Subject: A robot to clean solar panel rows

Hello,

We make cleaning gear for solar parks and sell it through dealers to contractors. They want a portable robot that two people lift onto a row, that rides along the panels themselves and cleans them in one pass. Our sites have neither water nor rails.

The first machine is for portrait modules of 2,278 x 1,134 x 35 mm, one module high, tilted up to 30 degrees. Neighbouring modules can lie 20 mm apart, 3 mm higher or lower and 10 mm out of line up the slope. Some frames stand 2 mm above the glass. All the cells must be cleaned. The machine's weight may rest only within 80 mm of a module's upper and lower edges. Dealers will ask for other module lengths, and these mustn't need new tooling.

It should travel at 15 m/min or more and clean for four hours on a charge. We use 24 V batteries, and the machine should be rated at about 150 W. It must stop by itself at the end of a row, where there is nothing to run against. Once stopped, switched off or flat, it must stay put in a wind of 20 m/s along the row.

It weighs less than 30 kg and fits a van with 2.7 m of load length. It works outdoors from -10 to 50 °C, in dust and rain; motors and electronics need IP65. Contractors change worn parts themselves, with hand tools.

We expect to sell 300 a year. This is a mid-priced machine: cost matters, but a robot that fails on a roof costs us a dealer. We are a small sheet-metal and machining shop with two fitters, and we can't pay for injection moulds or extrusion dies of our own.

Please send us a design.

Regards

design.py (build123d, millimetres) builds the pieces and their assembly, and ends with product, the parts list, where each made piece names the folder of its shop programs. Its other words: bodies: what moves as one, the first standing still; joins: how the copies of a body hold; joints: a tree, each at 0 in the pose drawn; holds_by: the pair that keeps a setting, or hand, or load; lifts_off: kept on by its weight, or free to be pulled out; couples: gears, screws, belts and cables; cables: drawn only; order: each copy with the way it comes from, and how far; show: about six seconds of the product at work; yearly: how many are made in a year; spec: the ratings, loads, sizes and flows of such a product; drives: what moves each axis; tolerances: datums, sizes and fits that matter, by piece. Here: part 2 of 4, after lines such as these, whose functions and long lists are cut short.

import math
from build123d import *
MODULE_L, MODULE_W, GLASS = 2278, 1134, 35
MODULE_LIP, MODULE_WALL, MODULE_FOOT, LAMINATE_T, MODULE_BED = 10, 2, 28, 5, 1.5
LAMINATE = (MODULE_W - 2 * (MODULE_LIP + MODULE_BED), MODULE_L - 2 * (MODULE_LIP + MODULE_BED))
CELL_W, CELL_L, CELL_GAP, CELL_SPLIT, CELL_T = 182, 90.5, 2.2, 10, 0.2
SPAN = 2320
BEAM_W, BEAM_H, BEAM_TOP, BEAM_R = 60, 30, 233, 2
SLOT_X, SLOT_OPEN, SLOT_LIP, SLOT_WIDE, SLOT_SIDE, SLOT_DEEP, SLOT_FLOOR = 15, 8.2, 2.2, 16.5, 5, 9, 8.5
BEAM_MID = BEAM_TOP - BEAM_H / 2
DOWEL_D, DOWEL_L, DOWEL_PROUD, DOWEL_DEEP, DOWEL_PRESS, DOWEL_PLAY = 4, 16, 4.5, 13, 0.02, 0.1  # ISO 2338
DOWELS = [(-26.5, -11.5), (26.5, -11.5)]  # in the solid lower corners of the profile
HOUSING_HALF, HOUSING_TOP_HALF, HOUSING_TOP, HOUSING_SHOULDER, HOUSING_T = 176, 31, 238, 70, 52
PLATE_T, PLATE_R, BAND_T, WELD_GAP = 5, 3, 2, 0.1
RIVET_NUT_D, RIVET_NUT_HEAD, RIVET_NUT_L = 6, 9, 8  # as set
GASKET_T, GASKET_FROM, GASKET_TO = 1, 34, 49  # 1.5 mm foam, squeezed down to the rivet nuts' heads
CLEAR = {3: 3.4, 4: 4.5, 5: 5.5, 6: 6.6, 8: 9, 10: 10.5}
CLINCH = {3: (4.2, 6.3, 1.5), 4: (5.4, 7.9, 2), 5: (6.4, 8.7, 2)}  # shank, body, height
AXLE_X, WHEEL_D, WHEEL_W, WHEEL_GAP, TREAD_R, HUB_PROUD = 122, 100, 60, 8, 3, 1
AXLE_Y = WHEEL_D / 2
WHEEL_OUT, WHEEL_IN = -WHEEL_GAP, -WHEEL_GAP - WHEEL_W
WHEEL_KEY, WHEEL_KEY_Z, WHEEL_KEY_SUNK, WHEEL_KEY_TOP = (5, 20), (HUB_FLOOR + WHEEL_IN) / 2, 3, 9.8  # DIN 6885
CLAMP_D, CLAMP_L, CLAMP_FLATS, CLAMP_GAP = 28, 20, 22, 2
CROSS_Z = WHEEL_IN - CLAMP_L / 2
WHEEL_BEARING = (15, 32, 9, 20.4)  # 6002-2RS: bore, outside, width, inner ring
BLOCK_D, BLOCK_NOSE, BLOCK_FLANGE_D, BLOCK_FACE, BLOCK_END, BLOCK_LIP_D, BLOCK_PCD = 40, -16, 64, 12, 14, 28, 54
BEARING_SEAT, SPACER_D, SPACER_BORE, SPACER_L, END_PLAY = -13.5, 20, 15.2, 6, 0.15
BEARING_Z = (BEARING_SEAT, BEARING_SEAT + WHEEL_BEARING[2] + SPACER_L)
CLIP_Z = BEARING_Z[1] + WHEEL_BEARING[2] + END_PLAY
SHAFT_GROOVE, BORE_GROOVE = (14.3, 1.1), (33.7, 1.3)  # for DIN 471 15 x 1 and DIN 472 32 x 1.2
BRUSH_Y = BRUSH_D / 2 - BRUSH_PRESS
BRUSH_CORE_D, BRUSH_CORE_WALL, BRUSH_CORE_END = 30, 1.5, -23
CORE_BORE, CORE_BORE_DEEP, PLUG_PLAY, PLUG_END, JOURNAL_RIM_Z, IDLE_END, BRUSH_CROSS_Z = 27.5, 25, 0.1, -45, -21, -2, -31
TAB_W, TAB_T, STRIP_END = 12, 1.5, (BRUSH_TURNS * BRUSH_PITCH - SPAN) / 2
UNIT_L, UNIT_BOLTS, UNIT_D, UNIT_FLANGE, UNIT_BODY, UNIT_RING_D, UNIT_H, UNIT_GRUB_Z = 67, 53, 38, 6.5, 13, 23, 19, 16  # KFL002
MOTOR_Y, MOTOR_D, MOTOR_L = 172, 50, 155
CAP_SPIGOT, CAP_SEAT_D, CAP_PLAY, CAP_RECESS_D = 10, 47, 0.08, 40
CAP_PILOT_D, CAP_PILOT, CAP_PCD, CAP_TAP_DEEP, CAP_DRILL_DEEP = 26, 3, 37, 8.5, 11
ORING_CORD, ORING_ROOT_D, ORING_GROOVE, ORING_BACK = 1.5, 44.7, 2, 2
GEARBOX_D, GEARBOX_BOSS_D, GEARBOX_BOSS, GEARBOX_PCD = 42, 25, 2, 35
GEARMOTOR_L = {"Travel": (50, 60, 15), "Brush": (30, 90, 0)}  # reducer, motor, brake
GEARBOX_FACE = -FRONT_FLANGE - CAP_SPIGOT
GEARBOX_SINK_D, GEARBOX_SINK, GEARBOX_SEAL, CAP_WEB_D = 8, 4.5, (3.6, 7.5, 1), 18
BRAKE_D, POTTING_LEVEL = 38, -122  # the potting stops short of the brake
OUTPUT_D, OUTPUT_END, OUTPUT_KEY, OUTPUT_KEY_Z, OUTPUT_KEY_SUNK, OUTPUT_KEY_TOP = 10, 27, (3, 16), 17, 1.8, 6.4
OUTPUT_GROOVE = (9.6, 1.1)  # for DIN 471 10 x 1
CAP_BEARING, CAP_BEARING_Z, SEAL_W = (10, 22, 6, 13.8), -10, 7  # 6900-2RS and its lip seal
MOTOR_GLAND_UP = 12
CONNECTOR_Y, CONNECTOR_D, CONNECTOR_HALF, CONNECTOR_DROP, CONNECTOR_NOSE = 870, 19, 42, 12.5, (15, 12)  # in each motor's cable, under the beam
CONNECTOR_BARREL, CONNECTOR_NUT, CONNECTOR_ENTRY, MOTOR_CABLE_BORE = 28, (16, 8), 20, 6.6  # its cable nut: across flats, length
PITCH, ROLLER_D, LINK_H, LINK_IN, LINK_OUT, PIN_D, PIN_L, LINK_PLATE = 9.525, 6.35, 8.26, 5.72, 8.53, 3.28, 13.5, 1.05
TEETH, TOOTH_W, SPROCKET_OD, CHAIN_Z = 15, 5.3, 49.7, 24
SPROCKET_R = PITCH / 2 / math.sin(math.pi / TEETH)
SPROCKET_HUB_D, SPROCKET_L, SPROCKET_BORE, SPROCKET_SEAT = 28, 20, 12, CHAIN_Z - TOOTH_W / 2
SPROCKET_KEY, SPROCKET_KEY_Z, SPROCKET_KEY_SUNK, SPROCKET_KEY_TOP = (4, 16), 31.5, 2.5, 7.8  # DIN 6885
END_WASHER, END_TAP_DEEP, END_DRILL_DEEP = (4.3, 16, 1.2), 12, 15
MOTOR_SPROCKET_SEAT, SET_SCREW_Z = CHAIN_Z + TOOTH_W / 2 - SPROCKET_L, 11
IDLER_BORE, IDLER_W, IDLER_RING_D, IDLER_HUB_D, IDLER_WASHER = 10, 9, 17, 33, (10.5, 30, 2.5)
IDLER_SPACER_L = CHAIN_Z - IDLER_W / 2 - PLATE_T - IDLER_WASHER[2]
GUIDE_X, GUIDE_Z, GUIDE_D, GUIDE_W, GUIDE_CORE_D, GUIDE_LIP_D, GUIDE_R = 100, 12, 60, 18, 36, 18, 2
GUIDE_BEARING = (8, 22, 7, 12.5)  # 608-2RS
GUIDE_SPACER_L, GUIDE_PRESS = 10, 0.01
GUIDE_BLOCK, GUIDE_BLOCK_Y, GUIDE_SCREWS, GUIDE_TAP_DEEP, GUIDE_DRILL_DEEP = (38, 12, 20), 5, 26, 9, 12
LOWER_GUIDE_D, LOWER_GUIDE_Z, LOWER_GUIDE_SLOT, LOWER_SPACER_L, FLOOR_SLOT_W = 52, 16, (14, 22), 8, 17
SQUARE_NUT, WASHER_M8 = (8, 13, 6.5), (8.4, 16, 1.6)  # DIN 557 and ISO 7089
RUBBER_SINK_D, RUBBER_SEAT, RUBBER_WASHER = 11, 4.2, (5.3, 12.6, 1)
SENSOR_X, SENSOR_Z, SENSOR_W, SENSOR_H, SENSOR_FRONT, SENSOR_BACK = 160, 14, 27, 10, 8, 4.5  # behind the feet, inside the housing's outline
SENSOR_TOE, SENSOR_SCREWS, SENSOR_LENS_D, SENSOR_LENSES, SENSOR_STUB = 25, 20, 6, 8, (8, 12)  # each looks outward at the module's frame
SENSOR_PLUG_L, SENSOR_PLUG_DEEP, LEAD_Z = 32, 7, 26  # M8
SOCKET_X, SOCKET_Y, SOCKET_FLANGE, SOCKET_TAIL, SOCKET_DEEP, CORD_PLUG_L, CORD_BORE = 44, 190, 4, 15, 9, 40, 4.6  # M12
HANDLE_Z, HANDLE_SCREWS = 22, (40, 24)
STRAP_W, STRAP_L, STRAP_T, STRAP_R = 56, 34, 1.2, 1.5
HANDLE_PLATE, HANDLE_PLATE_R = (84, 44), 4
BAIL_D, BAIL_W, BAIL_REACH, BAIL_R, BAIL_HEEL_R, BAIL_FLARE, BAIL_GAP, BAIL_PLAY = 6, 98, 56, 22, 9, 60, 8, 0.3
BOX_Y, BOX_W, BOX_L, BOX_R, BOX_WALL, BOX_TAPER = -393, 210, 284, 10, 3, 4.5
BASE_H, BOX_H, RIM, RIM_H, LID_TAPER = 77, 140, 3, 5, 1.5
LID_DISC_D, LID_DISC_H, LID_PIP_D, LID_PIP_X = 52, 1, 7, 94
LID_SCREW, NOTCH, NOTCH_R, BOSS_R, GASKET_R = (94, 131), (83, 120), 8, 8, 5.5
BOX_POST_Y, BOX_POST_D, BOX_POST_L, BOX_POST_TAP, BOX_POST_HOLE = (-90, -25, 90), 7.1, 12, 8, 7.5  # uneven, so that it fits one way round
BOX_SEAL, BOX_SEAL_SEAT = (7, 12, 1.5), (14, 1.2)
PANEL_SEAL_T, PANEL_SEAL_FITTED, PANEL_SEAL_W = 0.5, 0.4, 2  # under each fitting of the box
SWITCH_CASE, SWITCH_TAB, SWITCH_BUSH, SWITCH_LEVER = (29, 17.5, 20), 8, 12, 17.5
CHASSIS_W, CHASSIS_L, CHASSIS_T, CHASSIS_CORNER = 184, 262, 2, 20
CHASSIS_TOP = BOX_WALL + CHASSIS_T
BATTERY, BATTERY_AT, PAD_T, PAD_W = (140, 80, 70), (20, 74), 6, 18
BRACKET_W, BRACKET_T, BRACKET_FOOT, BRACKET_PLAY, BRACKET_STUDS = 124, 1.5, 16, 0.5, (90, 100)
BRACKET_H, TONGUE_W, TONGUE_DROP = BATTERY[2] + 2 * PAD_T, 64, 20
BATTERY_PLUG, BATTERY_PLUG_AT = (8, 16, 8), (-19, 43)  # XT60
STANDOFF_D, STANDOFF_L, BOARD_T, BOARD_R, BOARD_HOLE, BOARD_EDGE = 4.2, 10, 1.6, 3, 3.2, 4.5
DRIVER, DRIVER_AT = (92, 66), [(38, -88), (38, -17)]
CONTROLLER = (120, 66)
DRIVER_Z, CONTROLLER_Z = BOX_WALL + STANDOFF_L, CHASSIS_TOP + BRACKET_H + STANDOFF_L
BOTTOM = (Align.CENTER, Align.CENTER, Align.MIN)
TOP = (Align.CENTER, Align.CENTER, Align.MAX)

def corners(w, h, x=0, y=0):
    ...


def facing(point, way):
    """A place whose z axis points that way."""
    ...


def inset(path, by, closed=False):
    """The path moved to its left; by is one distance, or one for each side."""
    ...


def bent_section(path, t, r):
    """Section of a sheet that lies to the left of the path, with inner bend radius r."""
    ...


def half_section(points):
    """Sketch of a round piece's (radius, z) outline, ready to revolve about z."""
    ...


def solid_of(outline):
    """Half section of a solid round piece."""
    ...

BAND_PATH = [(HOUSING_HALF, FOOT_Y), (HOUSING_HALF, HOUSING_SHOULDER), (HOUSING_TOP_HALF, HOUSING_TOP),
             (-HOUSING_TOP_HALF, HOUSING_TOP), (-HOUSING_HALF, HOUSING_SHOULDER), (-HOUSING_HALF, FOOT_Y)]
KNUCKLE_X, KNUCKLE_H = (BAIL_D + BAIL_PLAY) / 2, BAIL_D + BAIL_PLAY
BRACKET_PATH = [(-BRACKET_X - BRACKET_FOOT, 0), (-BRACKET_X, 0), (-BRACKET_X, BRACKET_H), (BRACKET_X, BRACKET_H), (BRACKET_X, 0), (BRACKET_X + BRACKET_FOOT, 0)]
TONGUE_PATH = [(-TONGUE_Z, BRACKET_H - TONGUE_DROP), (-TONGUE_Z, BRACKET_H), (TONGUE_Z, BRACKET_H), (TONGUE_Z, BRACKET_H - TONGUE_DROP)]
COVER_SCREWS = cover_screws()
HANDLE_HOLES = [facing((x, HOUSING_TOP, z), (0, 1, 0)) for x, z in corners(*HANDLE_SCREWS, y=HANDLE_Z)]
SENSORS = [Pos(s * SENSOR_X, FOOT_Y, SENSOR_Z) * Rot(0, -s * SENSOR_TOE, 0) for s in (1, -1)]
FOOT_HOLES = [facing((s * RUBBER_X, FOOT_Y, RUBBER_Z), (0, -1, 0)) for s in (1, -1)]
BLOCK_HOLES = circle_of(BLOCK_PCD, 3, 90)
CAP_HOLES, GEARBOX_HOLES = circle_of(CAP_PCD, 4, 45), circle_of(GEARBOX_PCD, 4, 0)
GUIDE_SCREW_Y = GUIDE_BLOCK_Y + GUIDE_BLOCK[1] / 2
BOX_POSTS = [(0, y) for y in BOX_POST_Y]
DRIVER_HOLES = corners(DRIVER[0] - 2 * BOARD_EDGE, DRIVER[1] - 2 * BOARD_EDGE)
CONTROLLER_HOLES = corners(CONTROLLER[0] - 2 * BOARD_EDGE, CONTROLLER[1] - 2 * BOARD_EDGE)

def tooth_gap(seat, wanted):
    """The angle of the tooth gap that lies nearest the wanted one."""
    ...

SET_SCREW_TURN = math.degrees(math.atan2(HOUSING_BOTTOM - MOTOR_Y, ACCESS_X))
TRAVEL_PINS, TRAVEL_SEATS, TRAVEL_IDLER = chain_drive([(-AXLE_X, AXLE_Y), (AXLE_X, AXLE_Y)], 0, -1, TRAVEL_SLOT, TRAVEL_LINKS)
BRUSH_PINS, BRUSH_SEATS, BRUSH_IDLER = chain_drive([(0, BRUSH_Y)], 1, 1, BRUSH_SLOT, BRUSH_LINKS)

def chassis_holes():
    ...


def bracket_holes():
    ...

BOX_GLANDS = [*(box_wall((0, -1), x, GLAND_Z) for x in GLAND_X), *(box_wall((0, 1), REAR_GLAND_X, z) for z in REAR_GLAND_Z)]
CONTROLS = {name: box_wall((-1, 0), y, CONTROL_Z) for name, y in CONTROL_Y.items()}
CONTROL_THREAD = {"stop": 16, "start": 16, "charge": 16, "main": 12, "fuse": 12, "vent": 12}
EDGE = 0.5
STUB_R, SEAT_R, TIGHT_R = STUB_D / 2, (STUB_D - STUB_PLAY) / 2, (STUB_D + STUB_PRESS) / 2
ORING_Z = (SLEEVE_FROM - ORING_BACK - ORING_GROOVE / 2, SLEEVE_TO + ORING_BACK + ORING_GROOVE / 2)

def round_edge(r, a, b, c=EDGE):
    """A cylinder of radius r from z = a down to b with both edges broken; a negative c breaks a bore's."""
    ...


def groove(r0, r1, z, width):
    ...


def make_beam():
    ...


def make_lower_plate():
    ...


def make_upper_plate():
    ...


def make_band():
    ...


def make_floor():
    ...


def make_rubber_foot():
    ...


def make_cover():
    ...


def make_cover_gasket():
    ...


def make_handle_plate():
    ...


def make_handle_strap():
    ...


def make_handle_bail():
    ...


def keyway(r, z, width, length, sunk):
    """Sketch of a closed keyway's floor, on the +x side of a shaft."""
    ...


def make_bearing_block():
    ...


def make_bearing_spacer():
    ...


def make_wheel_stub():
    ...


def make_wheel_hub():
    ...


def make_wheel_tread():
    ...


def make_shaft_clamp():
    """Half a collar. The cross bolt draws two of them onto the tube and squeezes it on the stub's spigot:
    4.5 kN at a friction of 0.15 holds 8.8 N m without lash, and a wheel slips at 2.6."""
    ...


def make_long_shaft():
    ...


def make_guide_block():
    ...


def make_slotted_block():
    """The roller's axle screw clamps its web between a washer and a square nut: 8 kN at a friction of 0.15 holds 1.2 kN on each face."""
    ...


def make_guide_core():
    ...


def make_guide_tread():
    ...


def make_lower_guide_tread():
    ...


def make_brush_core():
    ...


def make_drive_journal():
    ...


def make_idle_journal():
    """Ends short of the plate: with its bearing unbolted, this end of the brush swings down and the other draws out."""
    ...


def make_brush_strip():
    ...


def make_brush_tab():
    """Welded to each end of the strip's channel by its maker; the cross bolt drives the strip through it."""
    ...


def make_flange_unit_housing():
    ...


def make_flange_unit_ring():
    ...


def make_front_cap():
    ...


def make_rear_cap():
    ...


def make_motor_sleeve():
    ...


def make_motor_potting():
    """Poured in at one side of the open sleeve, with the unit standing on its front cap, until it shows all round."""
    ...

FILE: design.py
def make_gearmotor_case(gearbox_l, can_l, brake_l):
    r, back = GEARBOX_D / 2, GEARBOX_FACE - gearbox_l
    with BuildPart() as case:
        revolve(half_section([(0, GEARBOX_FACE - 12.1), (OUTPUT_D / 2 + 0.03, GEARBOX_FACE - 12.1), (OUTPUT_D / 2 + 0.03, GEARBOX_FACE + GEARBOX_BOSS), (GEARBOX_BOSS_D / 2, GEARBOX_FACE + GEARBOX_BOSS),
                              (GEARBOX_BOSS_D / 2, GEARBOX_FACE), *round_edge(r, GEARBOX_FACE, back), *round_edge(r, back - 0.2, back - can_l, 1), (0, back - can_l)]))
        if brake_l:  # the brake's closed cover
            revolve(solid_of([(BRAKE_D / 2, back - can_l), *round_edge(BRAKE_D / 2, back - can_l, back - can_l - brake_l, 1)[2:]]))
        with Locations(*[(x, y, GEARBOX_FACE) for x, y in GEARBOX_HOLES]):
            Hole(3 / 2, 7)
    return case.part


def make_gearmotor_shaft():
    with BuildPart() as shaft:
        revolve(half_section([(0, OUTPUT_END), *round_edge(OUTPUT_D / 2, OUTPUT_END, GEARBOX_FACE - 12), (0, GEARBOX_FACE - 12)]))
        extrude(keyway(OUTPUT_D / 2, OUTPUT_KEY_Z, *OUTPUT_KEY, OUTPUT_KEY_SUNK), amount=OUTPUT_D, mode=Mode.SUBTRACT)
        revolve(groove(OUTPUT_GROOVE[0] / 2, OUTPUT_D, MOTOR_SPROCKET_SEAT - OUTPUT_GROOVE[1], OUTPUT_GROOVE[1]), mode=Mode.SUBTRACT)
    return shaft.part


def sprocket(bore, hub_d, back, front):
    """Its teeth lie about z = 0, and its hub runs from z = back to front."""
    seat, flank = 0.505 * ROLLER_D, 0.12 * ROLLER_D * (TEETH + 2)
    half, side, root = math.radians(70 - 45 / TEETH), 0.13 * PITCH, SPROCKET_OD / 2 - PITCH / 2
    end = Vector(SPROCKET_R - seat * math.cos(half), seat * math.sin(half))
    centre = Vector(SPROCKET_R - (seat + flank) * math.cos(half), (seat + flank) * math.sin(half))
    r = SPROCKET_OD / 2 + 0.3
    turn = math.atan2(centre.Y, centre.X) - math.acos((centre.length ** 2 + r ** 2 - flank ** 2) / (2 * centre.length * r))
    tip = Vector(r * math.cos(turn), r * math.sin(turn))
    on = centre + ((end + tip) / 2 - centre).normalized() * flank
    with BuildPart() as wheel:
        revolve(solid_of([(root, TOOTH_W / 2), (SPROCKET_OD / 2, TOOTH_W / 2 - side), (SPROCKET_OD / 2, side - TOOTH_W / 2), (root, -TOOTH_W / 2)]))
        with Locations((0, 0, back)):
            Cylinder(hub_d / 2, front - back, align=BOTTOM)
        Hole(bore / 2)
        with BuildSketch(mode=Mode.PRIVATE) as gap:
            with BuildLine():
                ThreePointArc(end, (SPROCKET_R - seat, 0), (end.X, -end.Y))
                ThreePointArc((end.X, -end.Y), (on.X, -on.Y), (tip.X, -tip.Y))
                Polyline((tip.X, -tip.Y), (r + 1, -tip.Y), (r + 1, tip.Y), tip)
                ThreePointArc(tip, on, end)
            make_face()
        with BuildSketch(Plane.XY.offset(-TOOTH_W / 2)):
            with PolarLocations(0, TEETH):
                add(gap.sketch)
        extrude(amount=TOOTH_W, mode=Mode.SUBTRACT)
    return wheel.part


def keyed_sprocket(bore, key, key_top):
    with BuildPart() as wheel:
        add(sprocket(bore, SPROCKET_HUB_D, -TOOTH_W / 2, SPROCKET_L - TOOTH_W / 2))
        with Locations((key_top / 2, 0, 0)):
            Box(key_top, key, 3 * SPROCKET_L, mode=Mode.SUBTRACT)
    return wheel.part


def make_axle_sprocket():
    return keyed_sprocket(SPROCKET_BORE, SPROCKET_KEY[0], SPROCKET_KEY_TOP)


def make_motor_sprocket():
    with BuildPart() as wheel:
        add(keyed_sprocket(OUTPUT_D, OUTPUT_KEY[0], OUTPUT_KEY_TOP))
        with Locations(facing((0, 0, SET_SCREW_Z), (1, 0, 0))):
            Cylinder(5 / 2, SPROCKET_HUB_D, align=BOTTOM, mode=Mode.SUBTRACT)
    return wheel.part


def make_idler_sprocket():
    with BuildPart() as wheel:  # with its bearing's outer ring and seals
        add(sprocket(IDLER_RING_D + 0.1, IDLER_HUB_D, 0.3 - IDLER_W / 2, IDLER_W / 2 - 0.3))
        Cylinder(IDLER_RING_D / 2 + 1.05, 3.1, mode=Mode.SUBTRACT)  # the ball track
    return wheel.part


def make_idler_ring():
    with BuildPart() as ring:
        Cylinder(IDLER_RING_D / 2, IDLER_W)
        Cylinder(IDLER_RING_D / 2 + 1, 3)
        Hole(IDLER_BORE / 2)
    return ring.part


def chain(pins):
    with BuildPart() as inner:
        with BuildSketch(Plane.XY.offset(LINK_IN / 2), Plane.XY.offset(-LINK_OUT / 2)):
            SlotCenterToCenter(PITCH, LINK_H)
        extrude(amount=(LINK_OUT - LINK_IN) / 2)
        with Locations((-PITCH / 2, 0), (PITCH / 2, 0)):
            Cylinder(ROLLER_D / 2, LINK_IN)
            Hole(PIN_D / 2 + 0.05)
    with BuildPart() as outer:
        with BuildSketch(Plane.XY.offset(LINK_OUT / 2 + 0.05), Plane.XY.offset(-LINK_OUT / 2 - 0.05 - LINK_PLATE)):
            SlotCenterToCenter(PITCH, LINK_H)
        extrude(amount=LINK_PLATE)
        with Locations((-PITCH / 2, 0), (PITCH / 2, 0)):
            Cylinder(PIN_D / 2, PIN_L)
    places = [Location((p + q) / 2, (0, 0, math.degrees(math.atan2(q.Y - p.Y, q.X - p.X)))) for p, q in zip(pins, pins[1:] + pins[:1])]
    return Part(Compound([(inner, outer)[k % 2].part.solid().moved(place) for k, place in enumerate(places)]).wrapped)


def make_travel_chain():
    return chain(TRAVEL_PINS)


def make_brush_chain():
    return chain(BRUSH_PINS)


# ---------------------------------------------------------------- control box

def box_loft(w, l, r, z0, z1, taper0, taper1):
    """Two rounded outlines to loft between."""
    sections = []
    for z, taper in ((z0, taper0), (z1, taper1)):
        with BuildSketch(Plane.XY.offset(z)) as section:
            RectangleRounded(w - 2 * taper, l - 2 * taper, r)
        sections.append(section.sketch)
    return sections


def screw_corners(r):
    """The box's four corners, as far as r inside its lid screws."""
    with BuildSketch() as patches:
        with Locations(*corners(2 * (LID_SCREW[0] - r + 20), 2 * (LID_SCREW[1] - r + 20))):
            RectangleRounded(40, 40, r)
    return patches.sketch


def make_box_base():
    with BuildPart(mode=Mode.PRIVATE) as room:
        loft(box_loft(BOX_W - 2 * BOX_WALL, BOX_L - 2 * BOX_WALL, BOX_R - BOX_WALL, BOX_WALL, BASE_H, BOX_TAPER * (1 - BOX_WALL / BASE_H), 0))
        extrude(screw_corners(BOSS_R), amount=BASE_H, mode=Mode.SUBTRACT)
    with BuildPart() as base:
        loft(box_loft(BOX_W, BOX_L, BOX_R, 0, BASE_H, BOX_TAPER, 0))
        fillet(base.faces().sort_by(Axis.Z)[0].edges(), BOX_WALL)
        with BuildSketch(Plane.XY.offset(BASE_H - RIM_H)):
            RectangleRounded(BOX_W + 2 * RIM, BOX_L + 2 * RIM, BOX_R + RIM)
        extrude(amount=RIM_H)
        add(room.part.solids().sort_by(SortBy.VOLUME)[-1], mode=Mode.SUBTRACT)
        with Locations(*[(x, y, BASE_H) for x, y in corners(2 * LID_SCREW[0], 2 * LID_SCREW[1])]):
            Hole(4 / 2, 14)  # brass inserts
        with Locations(*[(x, y, BOX_WALL) for x, y in BOX_POSTS]):
            CounterBoreHole(BOX_POST_HOLE / 2, BOX_SEAL_SEAT[0] / 2, BOX_SEAL_SEAT[1], BOX_WALL)
        for place, d in [(place, 16) for place in BOX_GLANDS] + [(CONTROLS[name], d) for name, d in CONTROL_THREAD.items()]:
            with Locations(place):
                Hole(d / 2 + 0.1, BOX_WALL + 1)
    return base.part


def lid_ring(width):
    """The line of the lid's gasket, which passes inside the screws"""
    with BuildSketch() as line:
        Rectangle(BOX_W, BOX_L)
        add(screw_corners(GASKET_R), mode=Mode.SUBTRACT)
        fillet(line.vertices().filter_by(lambda v: abs(v.X) > BOX_W / 2 - 1 or abs(v.Y) > BOX_L / 2 - 1), GASKET_R)
    with BuildSketch(Plane.XY.offset(BASE_H)) as ring:
        offset(line.sketch, width / 2)
        offset(line.sketch, -width / 2, mode=Mode.SUBTRACT)
    return ring.sketch


def make_box_lid():
    notches = corners(2 * (NOTCH[0] + 20), 2 * (NOTCH[1] + 20))
    with BuildPart(mode=Mode.PRIVATE) as room:
        loft(box_loft(BOX_W - 2 * BOX_WALL, BOX_L - 2 * BOX_WALL, BOX_R - BOX_WALL, BASE_H, BOX_H - BOX_WALL, 0, LID_TAPER))
        with BuildSketch(Plane.XY.offset(BASE_H)):
            with Locations(*notches):
                RectangleRounded(40 + 2 * BOX_WALL, 40 + 2 * BOX_WALL, NOTCH_R + BOX_WALL)
        extrude(amount=BOX_H, mode=Mode.SUBTRACT)
    with BuildPart() as lid:
        loft(box_loft(BOX_W, BOX_L, BOX_R, BASE_H, BOX_H, 0, LID_TAPER))
        with BuildSketch(Plane.XY.offset(BASE_H)):  # the corners are set back for the screws
            with Locations(*notches):
                RectangleRounded(40, 40, NOTCH_R)
        extrude(amount=BOX_H, mode=Mode.SUBTRACT)
        fillet(lid.edges().filter_by(lambda e: e.length > BOX_H - BASE_H - 5 and abs(e.tangent_at(0).Z) > 0.99 and max(abs(e.center().X) - BOX_W / 2, abs(e.center().Y) - BOX_L / 2) > -2), BOX_WALL)
        fillet(lid.faces().sort_by(Axis.Z)[-1].edges(), 2)
        with BuildSketch(Plane.XY.offset(BASE_H)):
            RectangleRounded(BOX_W + 2 * RIM, BOX_L + 2 * RIM, BOX_R + RIM)
        extrude(amount=RIM_H)
        add(room.part, mode=Mode.SUBTRACT)
        extrude(lid_ring(3), amount=1.5, mode=Mode.SUBTRACT)
        with Locations(*[(x, y, BASE_H) for x, y in corners(2 * LID_SCREW[0], 2 * LID_SCREW[1])]):
            Hole(CLEAR[4] / 2, RIM_H + 1)
        with Locations((0, 0, BOX_H)):  # a raised disc round the gate, and two pips
            Cone(LID_DISC_D / 2, LID_DISC_D / 2 - LID_DISC_H, LID_DISC_H, align=BOTTOM)
        with Locations(*[(s * LID_PIP_X, 0, BOX_H) for s in (1, -1)]):
            Hole(LID_PIP_D / 2, 1)
    return lid.part


def make_lid_gasket():
    with BuildPart() as gasket:
        extrude(lid_ring(1.8), amount=2)
    return gasket.part


def make_chassis():
    with BuildPart() as plate:
        with BuildSketch() as outline:
            Rectangle(CHASSIS_W, CHASSIS_L)
            chamfer(outline.vertices(), CHASSIS_CORNER)
            fillet(outline.vertices(), PLATE_R)
            for x, y, d in chassis_holes():
                with Locations((x, y)):
                    Circle(d / 2, mode=Mode.SUBTRACT)
        extrude(amount=CHASSIS_T)
    return plate.part


def make_battery_bracket():
    with BuildPart() as bracket:
        extrude(bent_section(BRACKET_PATH, BRACKET_T, BRACKET_T), amount=BRACKET_W / 2, both=True)
        with BuildSketch(Plane.ZY):  # a tongue over each end of the battery
            add(bent_section(TONGUE_PATH, BRACKET_T, BRACKET_T))
        extrude(amount=TONGUE_W / 2, both=True)
        for point, d in bracket_holes():
            with Locations(facing(point, (0, -1, 0))):
                Hole(d / 2, BRACKET_T)
    return bracket.part


def board(size, holes):
    with BuildPart() as bare:
        with BuildSketch():
            RectangleRounded(*size, BOARD_R)
            with Locations(*holes):
                Circle(BOARD_HOLE / 2, mode=Mode.SUBTRACT)
        extrude(amount=BOARD_T)
    return bare.part


def make_driver_board():
    return board(DRIVER, DRIVER_HOLES)


def make_controller_board():
    return board(CONTROLLER, CONTROLLER_HOLES)


def make_battery():
    with BuildPart() as pack:
        Box(*BATTERY, align=BOTTOM)
        fillet(pack.edges(), 5)
        with Locations((-BATTERY[0] / 2, *BATTERY_PLUG_AT)):
            Box(*BATTERY_PLUG, align=(Align.MAX, Align.CENTER, Align.CENTER))
    return pack.part


def make_battery_pad():
    with BuildPart() as pad:
        Box(PAD_W, BATTERY[1] - 12, PAD_T, align=BOTTOM)
    return pad.part


def make_edge_sensor():
    """Looks toward -z; its plug stands up through the floor."""
    with BuildPart() as sensor:
        with BuildSketch(Plane.XZ):
            with Locations((0, (SENSOR_BACK - SENSOR_FRONT) / 2)):
                Rectangle(SENSOR_W, SENSOR_BACK + SENSOR_FRONT)
        extrude(amount=SENSOR_H)
        fillet(sensor.edges().filter_by(Axis.Y), 1.5)
        with Locations(facing((0, 0, 0), (0, 1, 0))):
            Cylinder(SENSOR_STUB[0] / 2, SENSOR_STUB[1], align=BOTTOM)
        with Locations(*[facing((k * SENSOR_SCREWS / 2, -SENSOR_H, 0), (0, -1, 0)) for k in (-1, 1)]):
            Hole(CLEAR[3] / 2)
        with Locations(*[facing((k * SENSOR_LENSES / 2, -SENSOR_H / 2, -SENSOR_FRONT), (0, 0, -1)) for k in (-1, 1)]):
            Hole(SENSOR_LENS_D / 2, 0.8)  # the two lenses
    return sensor.part


def make_sensor_plug():
    with BuildPart() as plug:
        revolve(solid_of([(2.5, SENSOR_PLUG_L), (4.5, 24), (4.5, 11), (5, 11), (5, 0.5), (4.5, 0)]))
        Cylinder(SENSOR_STUB[0] / 2, SENSOR_PLUG_DEEP, align=BOTTOM, mode=Mode.SUBTRACT)
    return plug.part


def make_sensor_socket():
    with BuildPart() as socket:  # its contacts are left off
        add(panel_part([(9.5, SOCKET_FLANGE), (9.5, 0), (8, 0), (8, 0.7 - SOCKET_TAIL), (7.3, -SOCKET_TAIL)], [(19.2, 0, SOCKET_FLANGE)]))
        with Locations((0, 0, SOCKET_FLANGE)):
            Hole(12 / 2, SOCKET_DEEP)
    return socket.part


def make_cord_plug():
    return panel_part([(3.5, CORD_PLUG_L), (6.8, 28), (6.8, 10), (7.5, 10), (7.5, 0), (6, 0), (6, -8), (5.5, -8.5)], bore=CORD_BORE)


def connector_half(way):
    """A barrel from z = 0 that way, with the nut that seals and grips the cable once its contacts are crimped on"""
    r, (flats, nut_l), nut = CONNECTOR_D / 2, CONNECTOR_NUT, CONNECTOR_BARREL + 1
    outline = [(r - EDGE, 0), (r, EDGE), (r, CONNECTOR_BARREL), (flats / 2 - 0.2, CONNECTOR_BARREL), (flats / 2 - 0.2, nut + nut_l + 2), (flats / 2 - 3, CONNECTOR_HALF)]
    with BuildPart() as half:  # its contacts and key are left off
        add(panel_part([(radius, way * z) for radius, z in outline], [(flats, way * nut, way * (nut + nut_l))]))
        with Locations(facing((0, 0, way * CONNECTOR_HALF), (0, 0, way))):
            Hole(MOTOR_CABLE_BORE / 2, CONNECTOR_ENTRY)
    return half.part


def make_motor_socket():
    with BuildPart() as socket:
        add(connector_half(1))
        Cylinder(CONNECTOR_NOSE[0] / 2, CONNECTOR_NOSE[1] + 0.5, align=BOTTOM, mode=Mode.SUBTRACT)
    return socket.part


def make_motor_plug():
    nose, length = CONNECTOR_NOSE[0] / 2, CONNECTOR_NOSE[1]
    with BuildPart() as plug:
        add(connector_half(-1))
        revolve(solid_of([(nose - EDGE, length), (nose, length - EDGE), (nose, 0)]))
    return plug.part


def panel_part(outline, hexagon=None, bore=0):
    """A round panel fitting: the panel's face is z = 0. hexagon: across flats, from, to."""
    with BuildPart() as fitting:
        revolve(half_section([(bore / 2, outline[0][1]), *outline, (bore / 2, outline[-1][1])]))
        for flats, z0, z1 in hexagon or []:
            with BuildSketch(Plane.XY.offset(z0)):
                RegularPolygon(flats / 2, 6, major_radius=False)
                Circle(flats / 2 - 2, mode=Mode.SUBTRACT)
            extrude(amount=z1 - z0)
    return fitting.part


def make_box_gland():
    return panel_part([(5.5, 23), (8, 21), (9.2, 17), (9.2, 6.5), (8, 6.5), (8, 5.5), (9.2, 5.5), (9.2, 0), (8, 0), (8, -8.3), (7.3, -9)], [(19, 0, 5.5), (19, 6.5, 15)], MOTOR_CABLE_BORE)


def make_metal_gland():
    return panel_part([(4.2, 19), (6, 17.5), (6.8, 14), (6.8, 5.6), (5.8, 5.6), (5.8, 4.6), (6.8, 4.6), (6.8, 0), (6, 0), (6, -9.3), (5.3, -10)], [(14, 0, 4.6), (14, 5.6, 12)], MOTOR_CABLE_BORE)


def make_stop_button():  # its clip-on contact block is drawn round
    return panel_part([(9, 27), (13.5, 25), (15, 21), (15, 15), (6, 13), (6, 5), (10, 5), (10, 0), (8, 0), (8, -14), (7.5, -14), (7.5, -28), (3, -28), (3, -34)])


def make_start_button():
    return panel_part([(6, 2), (6.2, 1.5), (8, 1.5), (9, 0.5), (9, 0), (8, 0), (8, -15), (7, -15), (7, -26), (4.5, -26), (4.5, -33)])


def make_charging_socket():
    return panel_part([(9, 13), (10, 12), (10, 3), (9.5, 3), (9.5, 0), (8, 0), (8, -10), (6.5, -10), (6.5, -16)])


def make_main_switch():
    with BuildPart() as switch:
        Box(*SWITCH_CASE, align=TOP)
        revolve(half_section([(0, SWITCH_BUSH + SWITCH_LEVER), (3, SWITCH_BUSH + SWITCH_LEVER - 1), (2, SWITCH_BUSH), (6, SWITCH_BUSH), (6, 0), (0, 0)]))
        with Locations((-4.75, 0, -SWITCH_CASE[2]), (4.75, 0, -SWITCH_CASE[2])):
            Box(0.8, 6.3, SWITCH_TAB, align=TOP)
    return switch.part


def make_switch_boot():
    with BuildPart() as boot:
        add(panel_part([(3, 28), (4.2, 26), (4.2, 16), (7.5, 11), (8, 5), (8, 0)], [(17, 0, 4)]))
        revolve(half_section([(0, 27), (3.2, 26), (3.2, 14), (6, 9), (6, 0), (0, 0)]), mode=Mode.SUBTRACT)
    return boot.part


def make_fuse_holder():
    return panel_part([(6, 11), (7, 10), (7, 3), (8, 3), (8, 0), (6, 0), (6, -10), (5.5, -10), (5.5, -30)])


def make_vent_plug():
    return panel_part([(6, 6.5), (8, 5), (8, 0), (6, 0), (6, -9)], [(17, 0, 3.5)])


def slot_foot(length):
    """Snaps into a slot that lies along x, under z = 0."""
    half = [(5.5, 0.8), (5.5, 0), (SLOT_OPEN / 2, 0), (SLOT_OPEN / 2, -SLOT_LIP), (SLOT_OPEN / 2 + 0.4, -SLOT_LIP), (SLOT_OPEN / 2 - 0.6, -SLOT_LIP - 1), (SLOT_OPEN / 2 - 0.8, 0)]
    with BuildPart() as foot:
        with BuildSketch(Plane.YZ):
            Polygon(*[(-x, y) for x, y in half], *half[::-1], align=None)
        extrude(amount=length / 2, both=True)
    return foot.part


def make_slot_clip():
    return slot_foot(40)


def make_connector_clip():
    r, wall, length = CONNECTOR_D / 2, 1.5, 16
    with BuildPart() as clip:
        add(slot_foot(length))
        with BuildSketch(Plane.YZ):
            Rectangle(6, CONNECTOR_DROP, align=(Align.CENTER, Align.MIN))
            with Locations((0, CONNECTOR_DROP)):
                Circle(r + wall)
                Circle(r, mode=Mode.SUBTRACT)
                Rectangle(CONNECTOR_D - 1.2, CONNECTOR_D, align=(Align.CENTER, Align.MIN), mode=Mode.SUBTRACT)
        extrude(amount=length / 2, both=True)
    return clip.part


def make_cable_clip():
    with BuildPart() as clip:
        Box(12, 12, 9, align=BOTTOM)
        with Locations(facing((0, 0, 5), (0, 1, 0))):
            Hole(2.5)
        with Locations((0, 0, 5)):
            Box(2, 12, 4, align=BOTTOM, mode=Mode.SUBTRACT)
    return clip.part


# ---------------------------------------------------------------- standard parts

def screw(d, length, head, key=0):
    """head: its outline from the crown down to the bearing face."""
    with BuildPart() as part:
        revolve(half_section([(0, head[0][1]), *head, (d / 2, 0), (d / 2, 0.12 * d - length), (0.38 * d, -length), (0, -length)]))
        with BuildSketch(Plane.XY.offset(head[0][1])):
            if key:
                RegularPolygon(key / 2, 6, major_radius=False)
            else:
                Rectangle(d, d / 5)
                Rectangle(d / 5, d)
        extrude(amount=-0.55 * head[0][1], mode=Mode.SUBTRACT)
    return part.part


def make_cap_screw(d, length):
    r, key = {3: (2.75, 2.5), 4: (3.5, 3), 5: (4.25, 4), 6: (5, 5), 8: (6.5, 6), 10: (8, 8)}[d]
    return screw(d, length, [(r - d / 10, d), (r, 0.9 * d), (r, 0)], key)


def make_button_screw(d, length):
    return screw(d, length, [(0.4 * d, 0.55 * d), (0.68 * d, 0.4 * d), (0.86 * d, 0.22 * d), (0.95 * d, 0.08 * d), (0.95 * d, 0)], {4: 2.5, 5: 3}[d])


def make_pan_screw(d, length):
    r, h = {3: (2.8, 2.4), 4: (4, 3.1)}[d]
    return screw(d, length, [(0.6 * r, h), (0.88 * r, 0.75 * h), (r, 0.45 * h), (r, 0)])


def make_set_screw(d, length):
    with BuildPart() as part:
        revolve(half_section([(0, 0), (d / 2, 0), (d / 2, 0.12 * d - length), (0.38 * d, -length), (0, -length)]))
        with BuildSketch():
            RegularPolygon(d / 4, 6, major_radius=False)
        extrude(amount=-0.45 * d, mode=Mode.SUBTRACT)
    return part.part


def make_nut(d, flats, h, insert=0):
    with BuildPart() as nut:
        with BuildSketch():
            RegularPolygon(flats / 2, 6, major_radius=False)
        extrude(amount=h)
        if insert:
            with Locations((0, 0, h)):
                Cone(0.47 * flats, 0.4 * flats, insert, align=BOTTOM)
        Hole(d / 2)
    return nut.part


def make_square_nut(d, flats, h):
    with BuildPart() as nut:
        Box(flats, flats, h, align=BOTTOM)
        Hole(d / 2)
    return nut.part


def make_ring(bore, outside, h):
    with BuildPart() as ring:
        Cylinder(outside / 2, h, align=BOTTOM)
        Hole(bore / 2)
    return ring.part


def make_clinch_nut(d):
    shank, body, h = CLINCH[d]
    with BuildPart() as nut:
        revolve(half_section([(d / 2, -0.9), (shank / 2, -0.9), (shank / 2, 0), (body / 2, 0), (body / 2, h), (d / 2, h)]))
    return nut.part


def make_rivet_nut():
    with BuildPart() as nut:  # the collar that folds out behind the sheet is left off
        revolve(half_section([(2.35, GASKET_T), (RIVET_NUT_HEAD / 2, GASKET_T), (RIVET_NUT_HEAD / 2, 0), (RIVET_NUT_D / 2, 0), (RIVET_NUT_D / 2, 0.4 - RIVET_NUT_L), (RIVET_NUT_D / 2 - 0.4, -RIVET_NUT_L),
                              (2, -RIVET_NUT_L), (2, 4.5 - RIVET_NUT_L), (2.35, 4.5 - RIVET_NUT_L)]))
    return nut.part


def make_clinch_stud():
    with BuildPart() as stud:
        revolve(half_section([(0, 0), (2, 0), (2, 11.5), (1.55, 12), (0, 12)]))
    return stud.part


def make_box_post():
    with BuildPart() as post:  # its clinched head is left off
        revolve(solid_of([(BOX_POST_D / 2, 0), (BOX_POST_D / 2, 0.5 - BOX_POST_L), (BOX_POST_D / 2 - 0.5, -BOX_POST_L)]))
        with Locations((0, 0, -BOX_POST_L)):
            Cylinder(5 / 2, BOX_POST_TAP, align=BOTTOM, mode=Mode.SUBTRACT)
    return post.part


def make_dowel():
    with BuildPart() as pin:
        revolve(solid_of(round_edge(DOWEL_D / 2, DOWEL_L, 0, 0.4)))
    return pin.part


def make_inner_ring(bearing):
    return make_ring(bearing[0], bearing[3], bearing[2])


def make_outer_ring(bearing):
    _, outside, width, inner = bearing
    r, seal = inner / 2 + 0.05, outside / 2 - (outside - inner) / 5
    with BuildPart() as ring:
        revolve(half_section([(r, 0.3), (seal, 0.3), (seal, 0), (outside / 2, 0), (outside / 2, width), (seal, width), (seal, width - 0.3), (r, width - 0.3)]))
    return ring.part

def make_circlip(groove_d, thick, width, gap):
    """width is negative for a ring in a bore."""
    r, way = groove_d / 2, math.copysign(1, width)
    with BuildPart() as ring:
        with BuildSketch():
            Circle(max(r, r + width))
            Circle(min(r, r + width), mode=Mode.SUBTRACT)
            lugs = [(s * (gap / 2 + 1.6), -math.sqrt((r + way * 2.2) ** 2 - (gap / 2 + 1.6) ** 2)) for s in (1, -1)]
            with Locations(*lugs):
                Circle(1.9)
                Circle(0.85, mode=Mode.SUBTRACT)
            Rectangle(gap, groove_d, align=(Align.CENTER, Align.MAX), mode=Mode.SUBTRACT)
        extrude(amount=thick)
    return ring.part


def make_key(width, length):
    with BuildPart() as key:
        with BuildSketch():
            SlotOverall(length, width)
        extrude(amount=width)
        chamfer(key.faces().sort_by(Axis.Z)[0].edges() + key.faces().sort_by(Axis.Z)[-1].edges(), 0.06 * width)
    return key.part


def make_o_ring():
    with BuildPart() as ring:
        Torus((ORING_ROOT_D + CAP_SEAT_D) / 4, ORING_CORD / 2)
    return ring.part


def make_shaft_seal():
    r, out = OUTPUT_D / 2, CAP_BEARING[1] / 2
    with BuildPart() as seal:
        revolve(half_section([(out, 0), (out, SEAL_W), (r + 0.8, SEAL_W), (r + 0.8, 3.5), (r - 0.2, 2), (r + 0.8, 1), (r + 2, 1), (r + 2, SEAL_W - 1.5), (out - 1.5, SEAL_W - 1.5), (out - 1.5, 0)]))
    return seal.part


# ---------------------------------------------------------------- the module that it cleans

def make_module_frame():
    with BuildPart() as frame:
        Box(MODULE_W, MODULE_L, GLASS, align=BOTTOM)
        Box(MODULE_W - 2 * MODULE_FOOT, MODULE_L - 2 * MODULE_FOOT, GLASS, align=BOTTOM, mode=Mode.SUBTRACT)
        with Locations((0, 0, MODULE_WALL)):
            Box(MODULE_W - 2 * MODULE_WALL, MODULE_L - 2 * MODULE_WALL, GLASS - LAMINATE_T - MODULE_BED - 2 * MODULE_WALL, align=BOTTOM, mode=Mode.SUBTRACT)
        with Locations((0, 0, GLASS)):
            Box(MODULE_W - 2 * MODULE_LIP, MODULE_L - 2 * MODULE_LIP, LAMINATE_T + MODULE_BED, align=TOP, mode=Mode.SUBTRACT)
    return frame.part


def make_module_laminate():
    with BuildPart() as laminate:
        with Locations((0, 0, GLASS - CELL_T)):
            Box(*LAMINATE, LAMINATE_T - CELL_T, align=TOP)
    return laminate.part


def make_module_seal():
    with BuildPart() as seal:
        with Locations((0, 0, GLASS)):
            Box(MODULE_W - 2 * MODULE_LIP, MODULE_L - 2 * MODULE_LIP, LAMINATE_T + MODULE_BED, align=TOP)
            Box(*LAMINATE, LAMINATE_T, align=TOP, mode=Mode.SUBTRACT)
            Box(MODULE_W - 2 * MODULE_FOOT, MODULE_L - 2 * MODULE_FOOT, GLASS, align=TOP, mode=Mode.SUBTRACT)
    return seal.part


def make_module_cells():
    with BuildPart() as cells:
        with BuildSketch(Plane.XY.offset(GLASS - CELL_T)):
            with Locations(*[(0, s * (CELL_SPLIT / 2 + 6 * (CELL_L + CELL_GAP))) for s in (1, -1)]):
                with GridLocations(CELL_W + CELL_GAP, CELL_L + CELL_GAP, 6, 12):
                    Rectangle(CELL_W, CELL_L)
        extrude(amount=CELL_T)
    return cells.part


# ---------------------------------------------------------------- places in the assembly

FLIP = Rot(180, 0, 0)
LOWER = Location(Plane(origin=(0, -SPAN / 2, GLASS), x_dir=(1, 0, 0), z_dir=(0, -1, 0)))
UPPER = Rot(0, 0, 180) * LOWER
ENDS = [LOWER, UPPER]
MIDDLE = Pos(0, 0, -SPAN / 2)
MODULE = Pos(0, SPAN / 2 + GUIDE_Z - GUIDE_D / 2 - MODULE_L / 2, 0)  # the robot hangs on its upper guide rollers
RIGHT_TURN, LEFT_TURN, BRUSH_TURN = tooth_gap(TRAVEL_SEATS[3], 90), tooth_gap(TRAVEL_SEATS[2], 90), tooth_gap(BRUSH_SEATS[1], 135)
BLOCKS = [LOWER * Pos(AXLE_X, AXLE_Y), LOWER * Pos(-AXLE_X, AXLE_Y), UPPER * Pos(-AXLE_X, AXLE_Y), UPPER * Pos(AXLE_X, AXLE_Y)]
STUBS = [place * Rot(0, 0, turn) for place, turn in zip(BLOCKS, (RIGHT_TURN, LEFT_TURN, 180 - RIGHT_TURN, 180 - LEFT_TURN))]
JOURNALS = [LOWER * Pos(0, BRUSH_Y) * Rot(0, 0, 180 - BRUSH_TURN), UPPER * Pos(0, BRUSH_Y) * Rot(0, 0, BRUSH_TURN)]
DRIVEN = [STUBS[0], STUBS[1], JOURNALS[1]]
MOTORS = [end * Pos(0, MOTOR_Y) for end in ENDS]
OUTPUTS = [place * Rot(0, 0, SET_SCREW_TURN) for place in MOTORS]
IDLERS = [LOWER * TRAVEL_IDLER, UPPER * BRUSH_IDLER]
SOCKET_SIDES = (-1, 1)  # both on the robot's left
SOCKETS = [end * Pos(s * SOCKET_X, SOCKET_Y) * FLIP for end, s in zip(ENDS, SOCKET_SIDES)]
SENSOR_PLUGS = [end * place * facing((0, SENSOR_STUB[1] - SENSOR_PLUG_DEEP, 0), (0, 1, 0)) for end in ENDS for place in SENSORS]
UNIT_BOLT_PLACES = [end * Pos(0, BRUSH_Y + s * UNIT_BOLTS / 2) for end in ENDS for s in (1, -1)]
GUIDE_BLOCKS = [end * Pos(s * GUIDE_X, GUIDE_SCREW_Y, PLATE_T) for end in ENDS for s in (1, -1)]
GUIDE_AXLES = [end * facing((s * GUIDE_X, GUIDE_BLOCK_Y, z), (0, 1, 0)) for end, z in zip(ENDS, (LOWER_GUIDE_Z, GUIDE_Z)) for s in (1, -1)]
GUIDES = [place * Pos(0, 0, -drop - 2 * GUIDE_BEARING[2]) for place, drop in zip(GUIDE_AXLES, [LOWER_SPACER_L + WASHER_M8[2]] * 2 + [GUIDE_SPACER_L] * 2)]
GUIDE_TREADS = [f"{name}-{n}" for name in ("Lower guide roller tread", "Guide roller tread") for n in (1, 2)]
FEET = [end * place for end in ENDS for place in FOOT_HOLES]
HANDLES = [end * Location(Plane(origin=(0, HOUSING_TOP + STRAP_T, HANDLE_Z), x_dir=(0, 0, 1), z_dir=(-1, 0, 0))) for end in ENDS]
BAIL_DROOP = math.degrees(math.asin(BAIL_PLAY / HANDLE_PLATE[1]))
BAILS = [Rot(0, 0, turn) * Location((0, -SPAN / 2 - HANDLE_Z, GLASS + HOUSING_TOP + STRAP_T + KNUCKLE_H / 2), (-BAIL_DROOP, 0, 0)) for turn in (0, 180)]  # folded down over the beam, each on its plate's edge
BOX = Pos(0, BOX_Y, GLASS + BEAM_TOP)
BRACKET = BOX * Location(Plane(origin=(*BATTERY_AT, CHASSIS_TOP), x_dir=(0, 1, 0), z_dir=(1, 0, 0)))
DRIVERS = [BOX * Pos(x, y, DRIVER_Z) for x, y in DRIVER_AT]
CONTROL_BOARD = BOX * Pos(*BATTERY_AT, CONTROLLER_Z)
POST_TOPS = [place * Pos(x, y) for place, holes in ((DRIVERS[0], DRIVER_HOLES), (DRIVERS[1], DRIVER_HOLES), (CONTROL_BOARD, CONTROLLER_HOLES)) for x, y in holes]
PADS = [BOX * Pos(BATTERY_AT[0] + x, BATTERY_AT[1], z) for x, z in ((-55, CHASSIS_TOP), (45, CHASSIS_TOP), (-30, CHASSIS_TOP + BRACKET_H - PAD_T), (30, CHASSIS_TOP + BRACKET_H - PAD_T))]
UNDER_BEAM, BESIDE_BEAM = (-SLOT_X, GLASS + BEAM_TOP - BEAM_H), (-BEAM_W / 2, GLASS + BEAM_MID)


def under_beam(y):
    return Location(Plane(origin=(UNDER_BEAM[0], y, UNDER_BEAM[1]), x_dir=(0, 1, 0), z_dir=(0, 0, -1)))


UNDER_CLIPS = [under_beam(y) for y in (-740, -50, 210, 480, 740)]
SIDE_CLIPS = [Location(Plane(origin=(BESIDE_BEAM[0], y, BESIDE_BEAM[1]), x_dir=(0, 1, 0), z_dir=(-1, 0, 0))) for y in (-990, -710, 0, 330, 660, 990)]
CONNECTOR_CLIPS = [under_beam(s * (CONNECTOR_Y - CONNECTOR_HALF / 3)) for s in (-1, 1)]
CONNECTORS = [facing((UNDER_BEAM[0], s * CONNECTOR_Y, UNDER_BEAM[1] - CONNECTOR_DROP), (0, -s, 0)) for s in (-1, 1)]
LEAD_PATH = inset(BAND_PATH, BAND_T + 5)


def cable_clip(side, part):
    """A place on the inside of one side of a band."""
    a, b = (Vector(p) for p in inset(BAND_PATH, BAND_T)[side:side + 2])
    along = (b - a).normalized()
    return Location(Plane(origin=a + (b - a) * part + Vector(0, 0, LEAD_Z), x_dir=(0, 0, 1), z_dir=(-along.Y, along.X, 0)))


CABLE_CLIPS = [end * cable_clip(*at) for end, far in zip(ENDS, ((1, 0.8), (3, 0.2))) for at in ((1, 0.2), (3, 0.8), far)]


def on_key(r, z):
    return Location(Plane(origin=(r, 0, z), x_dir=(0, 0, 1), z_dir=(1, 0, 0)))


if __name__ == "__main__":
    band, floor, cover, cover_gasket, dowel = make_band(), make_floor(), make_cover(), make_cover_gasket(), make_dowel()
    handle_plate, handle_strap, handle_bail = make_handle_plate(), make_handle_strap(), make_handle_bail()
    block, spacer, stub, hub, wheel_tread, clamp = make_bearing_block(), make_bearing_spacer(), make_wheel_stub(), make_wheel_hub(), make_wheel_tread(), make_shaft_clamp()
    long_shaft, brush_tab, unit_housing, unit_ring = make_long_shaft(), make_brush_tab(), make_flange_unit_housing(), make_flange_unit_ring()
    guide_block, guide_core, guide_tread, guide_spacer = make_guide_block(), make_guide_core(), make_guide_tread(), make_ring(8.2, 12, GUIDE_SPACER_L)
    slotted_block, lower_tread, lower_spacer, square_nut = make_slotted_block(), make_lower_guide_tread(), make_ring(8.2, 12, LOWER_SPACER_L), make_square_nut(*SQUARE_NUT)
    rubber_foot, foot_washer, clinch5 = make_rubber_foot(), make_ring(*RUBBER_WASHER), make_clinch_nut(5)
    front_cap, rear_cap, sleeve, o_ring, seal = make_front_cap(), make_rear_cap(), make_motor_sleeve(), make_o_ring(), make_shaft_seal()
    output, axle_sprocket, motor_sprocket, end_washer = make_gearmotor_shaft(), make_axle_sprocket(), make_motor_sprocket(), make_ring(*END_WASHER)
    idler, idler_ring, idler_spacer, idler_washer = make_idler_sprocket(), make_idler_ring(), make_ring(IDLER_WASHER[0], 18, IDLER_SPACER_L), make_ring(*IDLER_WASHER)
    inner, outer = ({b: make(b) for b in (WHEEL_BEARING, GUIDE_BEARING, CAP_BEARING)} for make in (make_inner_ring, make_outer_ring))
    shaft_clip, bore_clip, output_clip = make_circlip(SHAFT_GROOVE[0], 1, 2.2, 3), make_circlip(BORE_GROOVE[0], 1.2, -3.2, 6), make_circlip(OUTPUT_GROOVE[0], 1, 1.8, 2)
    wheel_key, sprocket_key, motor_key = make_key(*WHEEL_KEY), make_key(*SPROCKET_KEY), make_key(*OUTPUT_KEY)
    sensor, sensor_plug, sensor_socket, cord_plug = make_edge_sensor(), make_sensor_plug(), make_sensor_socket(), make_cord_plug()
    motor_plug, motor_socket, connector_clip = make_motor_plug(), make_motor_socket(), make_connector_clip()
    metal_gland, box_gland, slot_clip, clip, box_post = make_metal_gland(), make_box_gland(), make_slot_clip(), make_cable_clip(), make_box_post()
    driver, pad, standoff, stud = make_driver_board(), make_battery_pad(), make_ring(3, STANDOFF_D, STANDOFF_L), make_clinch_stud()
    cap = {size: make_cap_screw(*size) for size in ((3, 16), (4, 12), (5, 30), (6, 25), (6, 40), (8, 25), (8, 35), (10, 45))}
    button4, button5, pan3, pan4, lid_screw = make_button_screw(4, 12), make_button_screw(5, 12), make_pan_screw(3, 6), make_pan_screw(4, 8), make_pan_screw(4, 16)
    set4, set5, clinch3, clinch4 = make_set_screw(4, 4), make_set_screw(5, 6), make_clinch_nut(3), make_clinch_nut(4)
    nut4, nut5, nut6, nut10 = make_nut(4, 7, 3.2, 1.8), make_nut(5, 8, 4.7, 1.5), make_nut(6, 10, 5.2, 1.8), make_nut(10, 16, 8.4, 3)
    washer5, washer6, washer8 = make_ring(5.3, 10, 1), make_ring(6.4, 12, 1.6), make_ring(*WASHER_M8)
    gland_nut, panel_nut16, panel_nut12, box_seal = make_nut(16, 22, 5), make_nut(16, 19, 3), make_nut(12, 15, 3), make_ring(*BOX_SEAL)
    panel_seal16, panel_seal12 = (make_ring(d, d + 2 * PANEL_SEAL_W, PANEL_SEAL_T) for d in (16, 12))
    rivet_nut, bonded_seal, potting = make_rivet_nut(), make_ring(*GEARBOX_SEAL), make_motor_potting()
    behind, sealed = Pos(0, 0, -BOX_WALL) * FLIP, Pos(0, 0, PANEL_SEAL_FITTED)
    assembly = Compound(children=[
        MODULE * make_module_frame(),  # Module frame-1
        MODULE * make_module_seal(),  # Module seal-1
        MODULE * make_module_laminate(),  # Module laminate-1
        MODULE * make_module_cells(),  # Module cells-1
        LOWER * Pos(0, BEAM_MID) * MIDDLE * make_beam(),  # Beam-1
        *[end * Pos(x, BEAM_MID + y, DOWEL_PROUD - DOWEL_L) * dowel for end in ENDS for x, y in DOWELS],  # Beam dowel
        LOWER * make_lower_plate(),  # Lower end plate-1
        UPPER * make_upper_plate(),  # Upper end plate-1
        *[end * band for end in ENDS],  # Housing band
        *[end * floor for end in ENDS],  # Housing floor
        *[end * cover for end in ENDS],  # Housing cover
        *[end * cover_gasket for end in ENDS],  # Cover gasket
        *[end * place * button4 for end in ENDS for place in COVER_SCREWS],  # Cover screw, thread lock
        *[end * place * Pos(0, 0, -BAND_T - GASKET_T) * rivet_nut for end in ENDS for place in COVER_SCREWS],  # Cover rivet nut
        *[end * Pos(x, BEAM_MID, PLATE_T) * washer8 for end in ENDS for x in (SLOT_X, -SLOT_X)],  # Beam washer
        *[end * Pos(x, BEAM_MID, PLATE_T + 1.6) * cap[8, 25] for end in ENDS for x in (SLOT_X, -SLOT_X)],  # Beam screw, thread lock
        *[end * Pos(0, HOUSING_TOP, HANDLE_Z) * Rot(-90, 0, 0) * handle_plate for end in ENDS],  # Handle plate
        *[place * handle_strap for place in HANDLES],  # Handle strap
        *[place * handle_bail for place in BAILS],  # Handle bail
        *[end * place * Pos(0, 0, 2 * STRAP_T) * pan4 for end in ENDS for place in HANDLE_HOLES],  # Handle screw, thread lock
        *[end * place * Pos(0, 0, -BAND_T) * FLIP * clinch4 for end in ENDS for place in HANDLE_HOLES],  # Handle clinch nut
        *[place * block for place in BLOCKS],  # Bearing block
        *[place * Pos(x, y, BLOCK_FACE) * button5 for place in BLOCKS for x, y in BLOCK_HOLES],  # Block screw, thread lock
        *[place * Pos(0, 0, z) * outer[WHEEL_BEARING] for place in BLOCKS for z in BEARING_Z],  # Wheel bearing outer ring
        *[place * Pos(0, 0, z) * inner[WHEEL_BEARING] for place in BLOCKS for z in BEARING_Z],  # Wheel bearing inner ring
        *[place * Pos(0, 0, BEARING_Z[1] - SPACER_L) * spacer for place in BLOCKS],  # Bearing spacer
        *[place * Pos(0, 0, CLIP_Z) * bore_clip for place in BLOCKS],  # Bore circlip
        *[place * stub for place in STUBS],  # Wheel stub
        *[place * Pos(0, 0, CLIP_Z) * shaft_clip for place in STUBS],  # Shaft circlip
        *[place * on_key(STUB_R - WHEEL_KEY_SUNK, WHEEL_KEY_Z) * wheel_key for place in STUBS],  # Wheel key
        *[place * hub for place in STUBS],  # Wheel hub
        *[place * Pos(0, 0, WHEEL_IN + WHEEL_W / 2) * wheel_tread for place in STUBS],  # Wheel tread
        *[place * Rot(0, 0, turn) * clamp for place in STUBS for turn in (0, 180)],  # Shaft clamp
        *[place * MIDDLE * long_shaft for place in STUBS[:2]],  # Long shaft
        *[place * facing((CLAMP_FLATS / 2, 0, CROSS_Z), (1, 0, 0)) * cap[5, 30] for place in STUBS],  # Shaft bolt
        *[place * facing((-CLAMP_FLATS / 2, 0, CROSS_Z), (-1, 0, 0)) * nut5 for place in STUBS],  # Shaft nut
        JOURNALS[0] * MIDDLE * make_brush_core(),  # Brush core-1
        JOURNALS[0] * MIDDLE * make_brush_strip(),  # Brush bristles-1
        *[place * brush_tab for place in JOURNALS],  # Brush end tab
        JOURNALS[0] * make_idle_journal(),  # Brush idle journal-1
        JOURNALS[1] * make_drive_journal(),  # Brush drive journal-1
        *[place * facing((BRUSH_CORE_D / 2 + TAB_T, 0, BRUSH_CROSS_Z), (1, 0, 0)) * cap[6, 40] for place in JOURNALS],  # Brush bolt
        *[place * facing((-BRUSH_CORE_D / 2, 0, BRUSH_CROSS_Z), (-1, 0, 0)) * nut6 for place in JOURNALS],  # Brush nut
        *[end * Pos(0, BRUSH_Y) * FLIP * Rot(0, 0, 90) * unit_housing for end in ENDS],  # Flange bearing housing
        *[place * FLIP * Rot(0, 0, -90) * unit_ring for place in JOURNALS],  # Flange bearing inner ring
        *[place * facing((STUB_R + 4, 0, -UNIT_GRUB_Z), (1, 0, 0)) * set4 for place in JOURNALS],  # Bearing grub screw, thread lock
        *[place * Pos(0, 0, PLATE_T) * washer6 for place in UNIT_BOLT_PLACES],  # Flange bearing washer
        *[place * Pos(0, 0, PLATE_T + 1.6) * cap[6, 25] for place in UNIT_BOLT_PLACES],  # Flange bearing bolt
        *[place * Pos(0, 0, -UNIT_FLANGE) * FLIP * nut6 for place in UNIT_BOLT_PLACES],  # Flange bearing nut
        MOTORS[0] * make_gearmotor_case(*GEARMOTOR_L["Travel"]),  # Travel gearmotor case-1
        OUTPUTS[0] * output,  # Travel gearmotor shaft-1
        MOTORS[1] * make_gearmotor_case(*GEARMOTOR_L["Brush"]),  # Brush gearmotor case-1
        OUTPUTS[1] * output,  # Brush gearmotor shaft-1
        *[place * front_cap for place in MOTORS],  # Motor front cap
        *[place * sleeve for place in MOTORS],  # Motor sleeve
        *[place * rear_cap for place in MOTORS],  # Motor rear cap
        *[place * Pos(0, 0, z) * o_ring for place in MOTORS for z in ORING_Z],  # Motor O-ring
        *[place * Pos(0, 0, CAP_BEARING_Z) * outer[CAP_BEARING] for place in MOTORS],  # Output bearing outer ring
        *[place * Pos(0, 0, CAP_BEARING_Z) * inner[CAP_BEARING] for place in MOTORS],  # Output bearing inner ring
        *[place * Pos(0, 0, CAP_PILOT - SEAL_W) * seal for place in MOTORS],  # Shaft seal
        *[place * potting for place in MOTORS],  # Motor potting
        *[place * Pos(x, y, -GEARBOX_SINK) * bonded_seal for place in MOTORS for x, y in GEARBOX_HOLES],  # Gearbox screw seal
        *[place * Pos(x, y, GEARBOX_SEAL[2] - GEARBOX_SINK) * cap[3, 16] for place in MOTORS for x, y in GEARBOX_HOLES],  # Gearbox screw, thread lock
        *[place * Pos(x, y, PLATE_T) * cap[4, 12] for place in MOTORS for x, y in CAP_HOLES],  # Motor screw, thread lock
        *[place * Pos(0, MOTOR_GLAND_UP, -MOTOR_L) * FLIP * metal_gland for place in MOTORS],  # Metal cable gland
        *[place * motor_plug for place in CONNECTORS],  # Motor cable plug
        *[place * motor_socket for place in CONNECTORS],  # Motor cable socket
        *[place * connector_clip for place in CONNECTOR_CLIPS],  # Connector clip
        *[place * Pos(0, 0, MOTOR_SPROCKET_SEAT - 1) * output_clip for place in OUTPUTS],  # Motor circlip
        *[place * on_key(OUTPUT_D / 2 - OUTPUT_KEY_SUNK, OUTPUT_KEY_Z) * motor_key for place in OUTPUTS],  # Motor key
        *[place * Pos(0, 0, CHAIN_Z) * FLIP * motor_sprocket for place in OUTPUTS],  # Motor sprocket
        *[place * on_key(SPROCKET_BORE / 2 - SPROCKET_KEY_SUNK, SPROCKET_KEY_Z) * sprocket_key for place in DRIVEN],  # Sprocket key
        *[place * Pos(0, 0, CHAIN_Z) * axle_sprocket for place in DRIVEN],  # Axle sprocket
        *[place * Pos(0, 0, SPROCKET_SEAT + SPROCKET_L) * end_washer for place in DRIVEN],  # Sprocket washer
        *[place * Pos(0, 0, SPROCKET_SEAT + SPROCKET_L + END_WASHER[2]) * cap[4, 12] for place in DRIVEN],  # Sprocket screw, thread lock
        *[place * on_key(OUTPUT_D / 2 - OUTPUT_KEY_SUNK + OUTPUT_KEY[0] + 6, CHAIN_Z - SET_SCREW_Z) * set5 for place in OUTPUTS],  # Sprocket set screw, thread lock
        LOWER * Pos(0, 0, CHAIN_Z) * make_travel_chain(),  # Travel chain-1
        UPPER * Pos(0, 0, CHAIN_Z) * make_brush_chain(),  # Brush chain-1
        *[place * Pos(0, 0, CHAIN_Z) * Rot(0, 0, turn) * idler for place, turn in zip(IDLERS, (TRAVEL_SEATS[1], BRUSH_SEATS[2]))],  # Idler sprocket
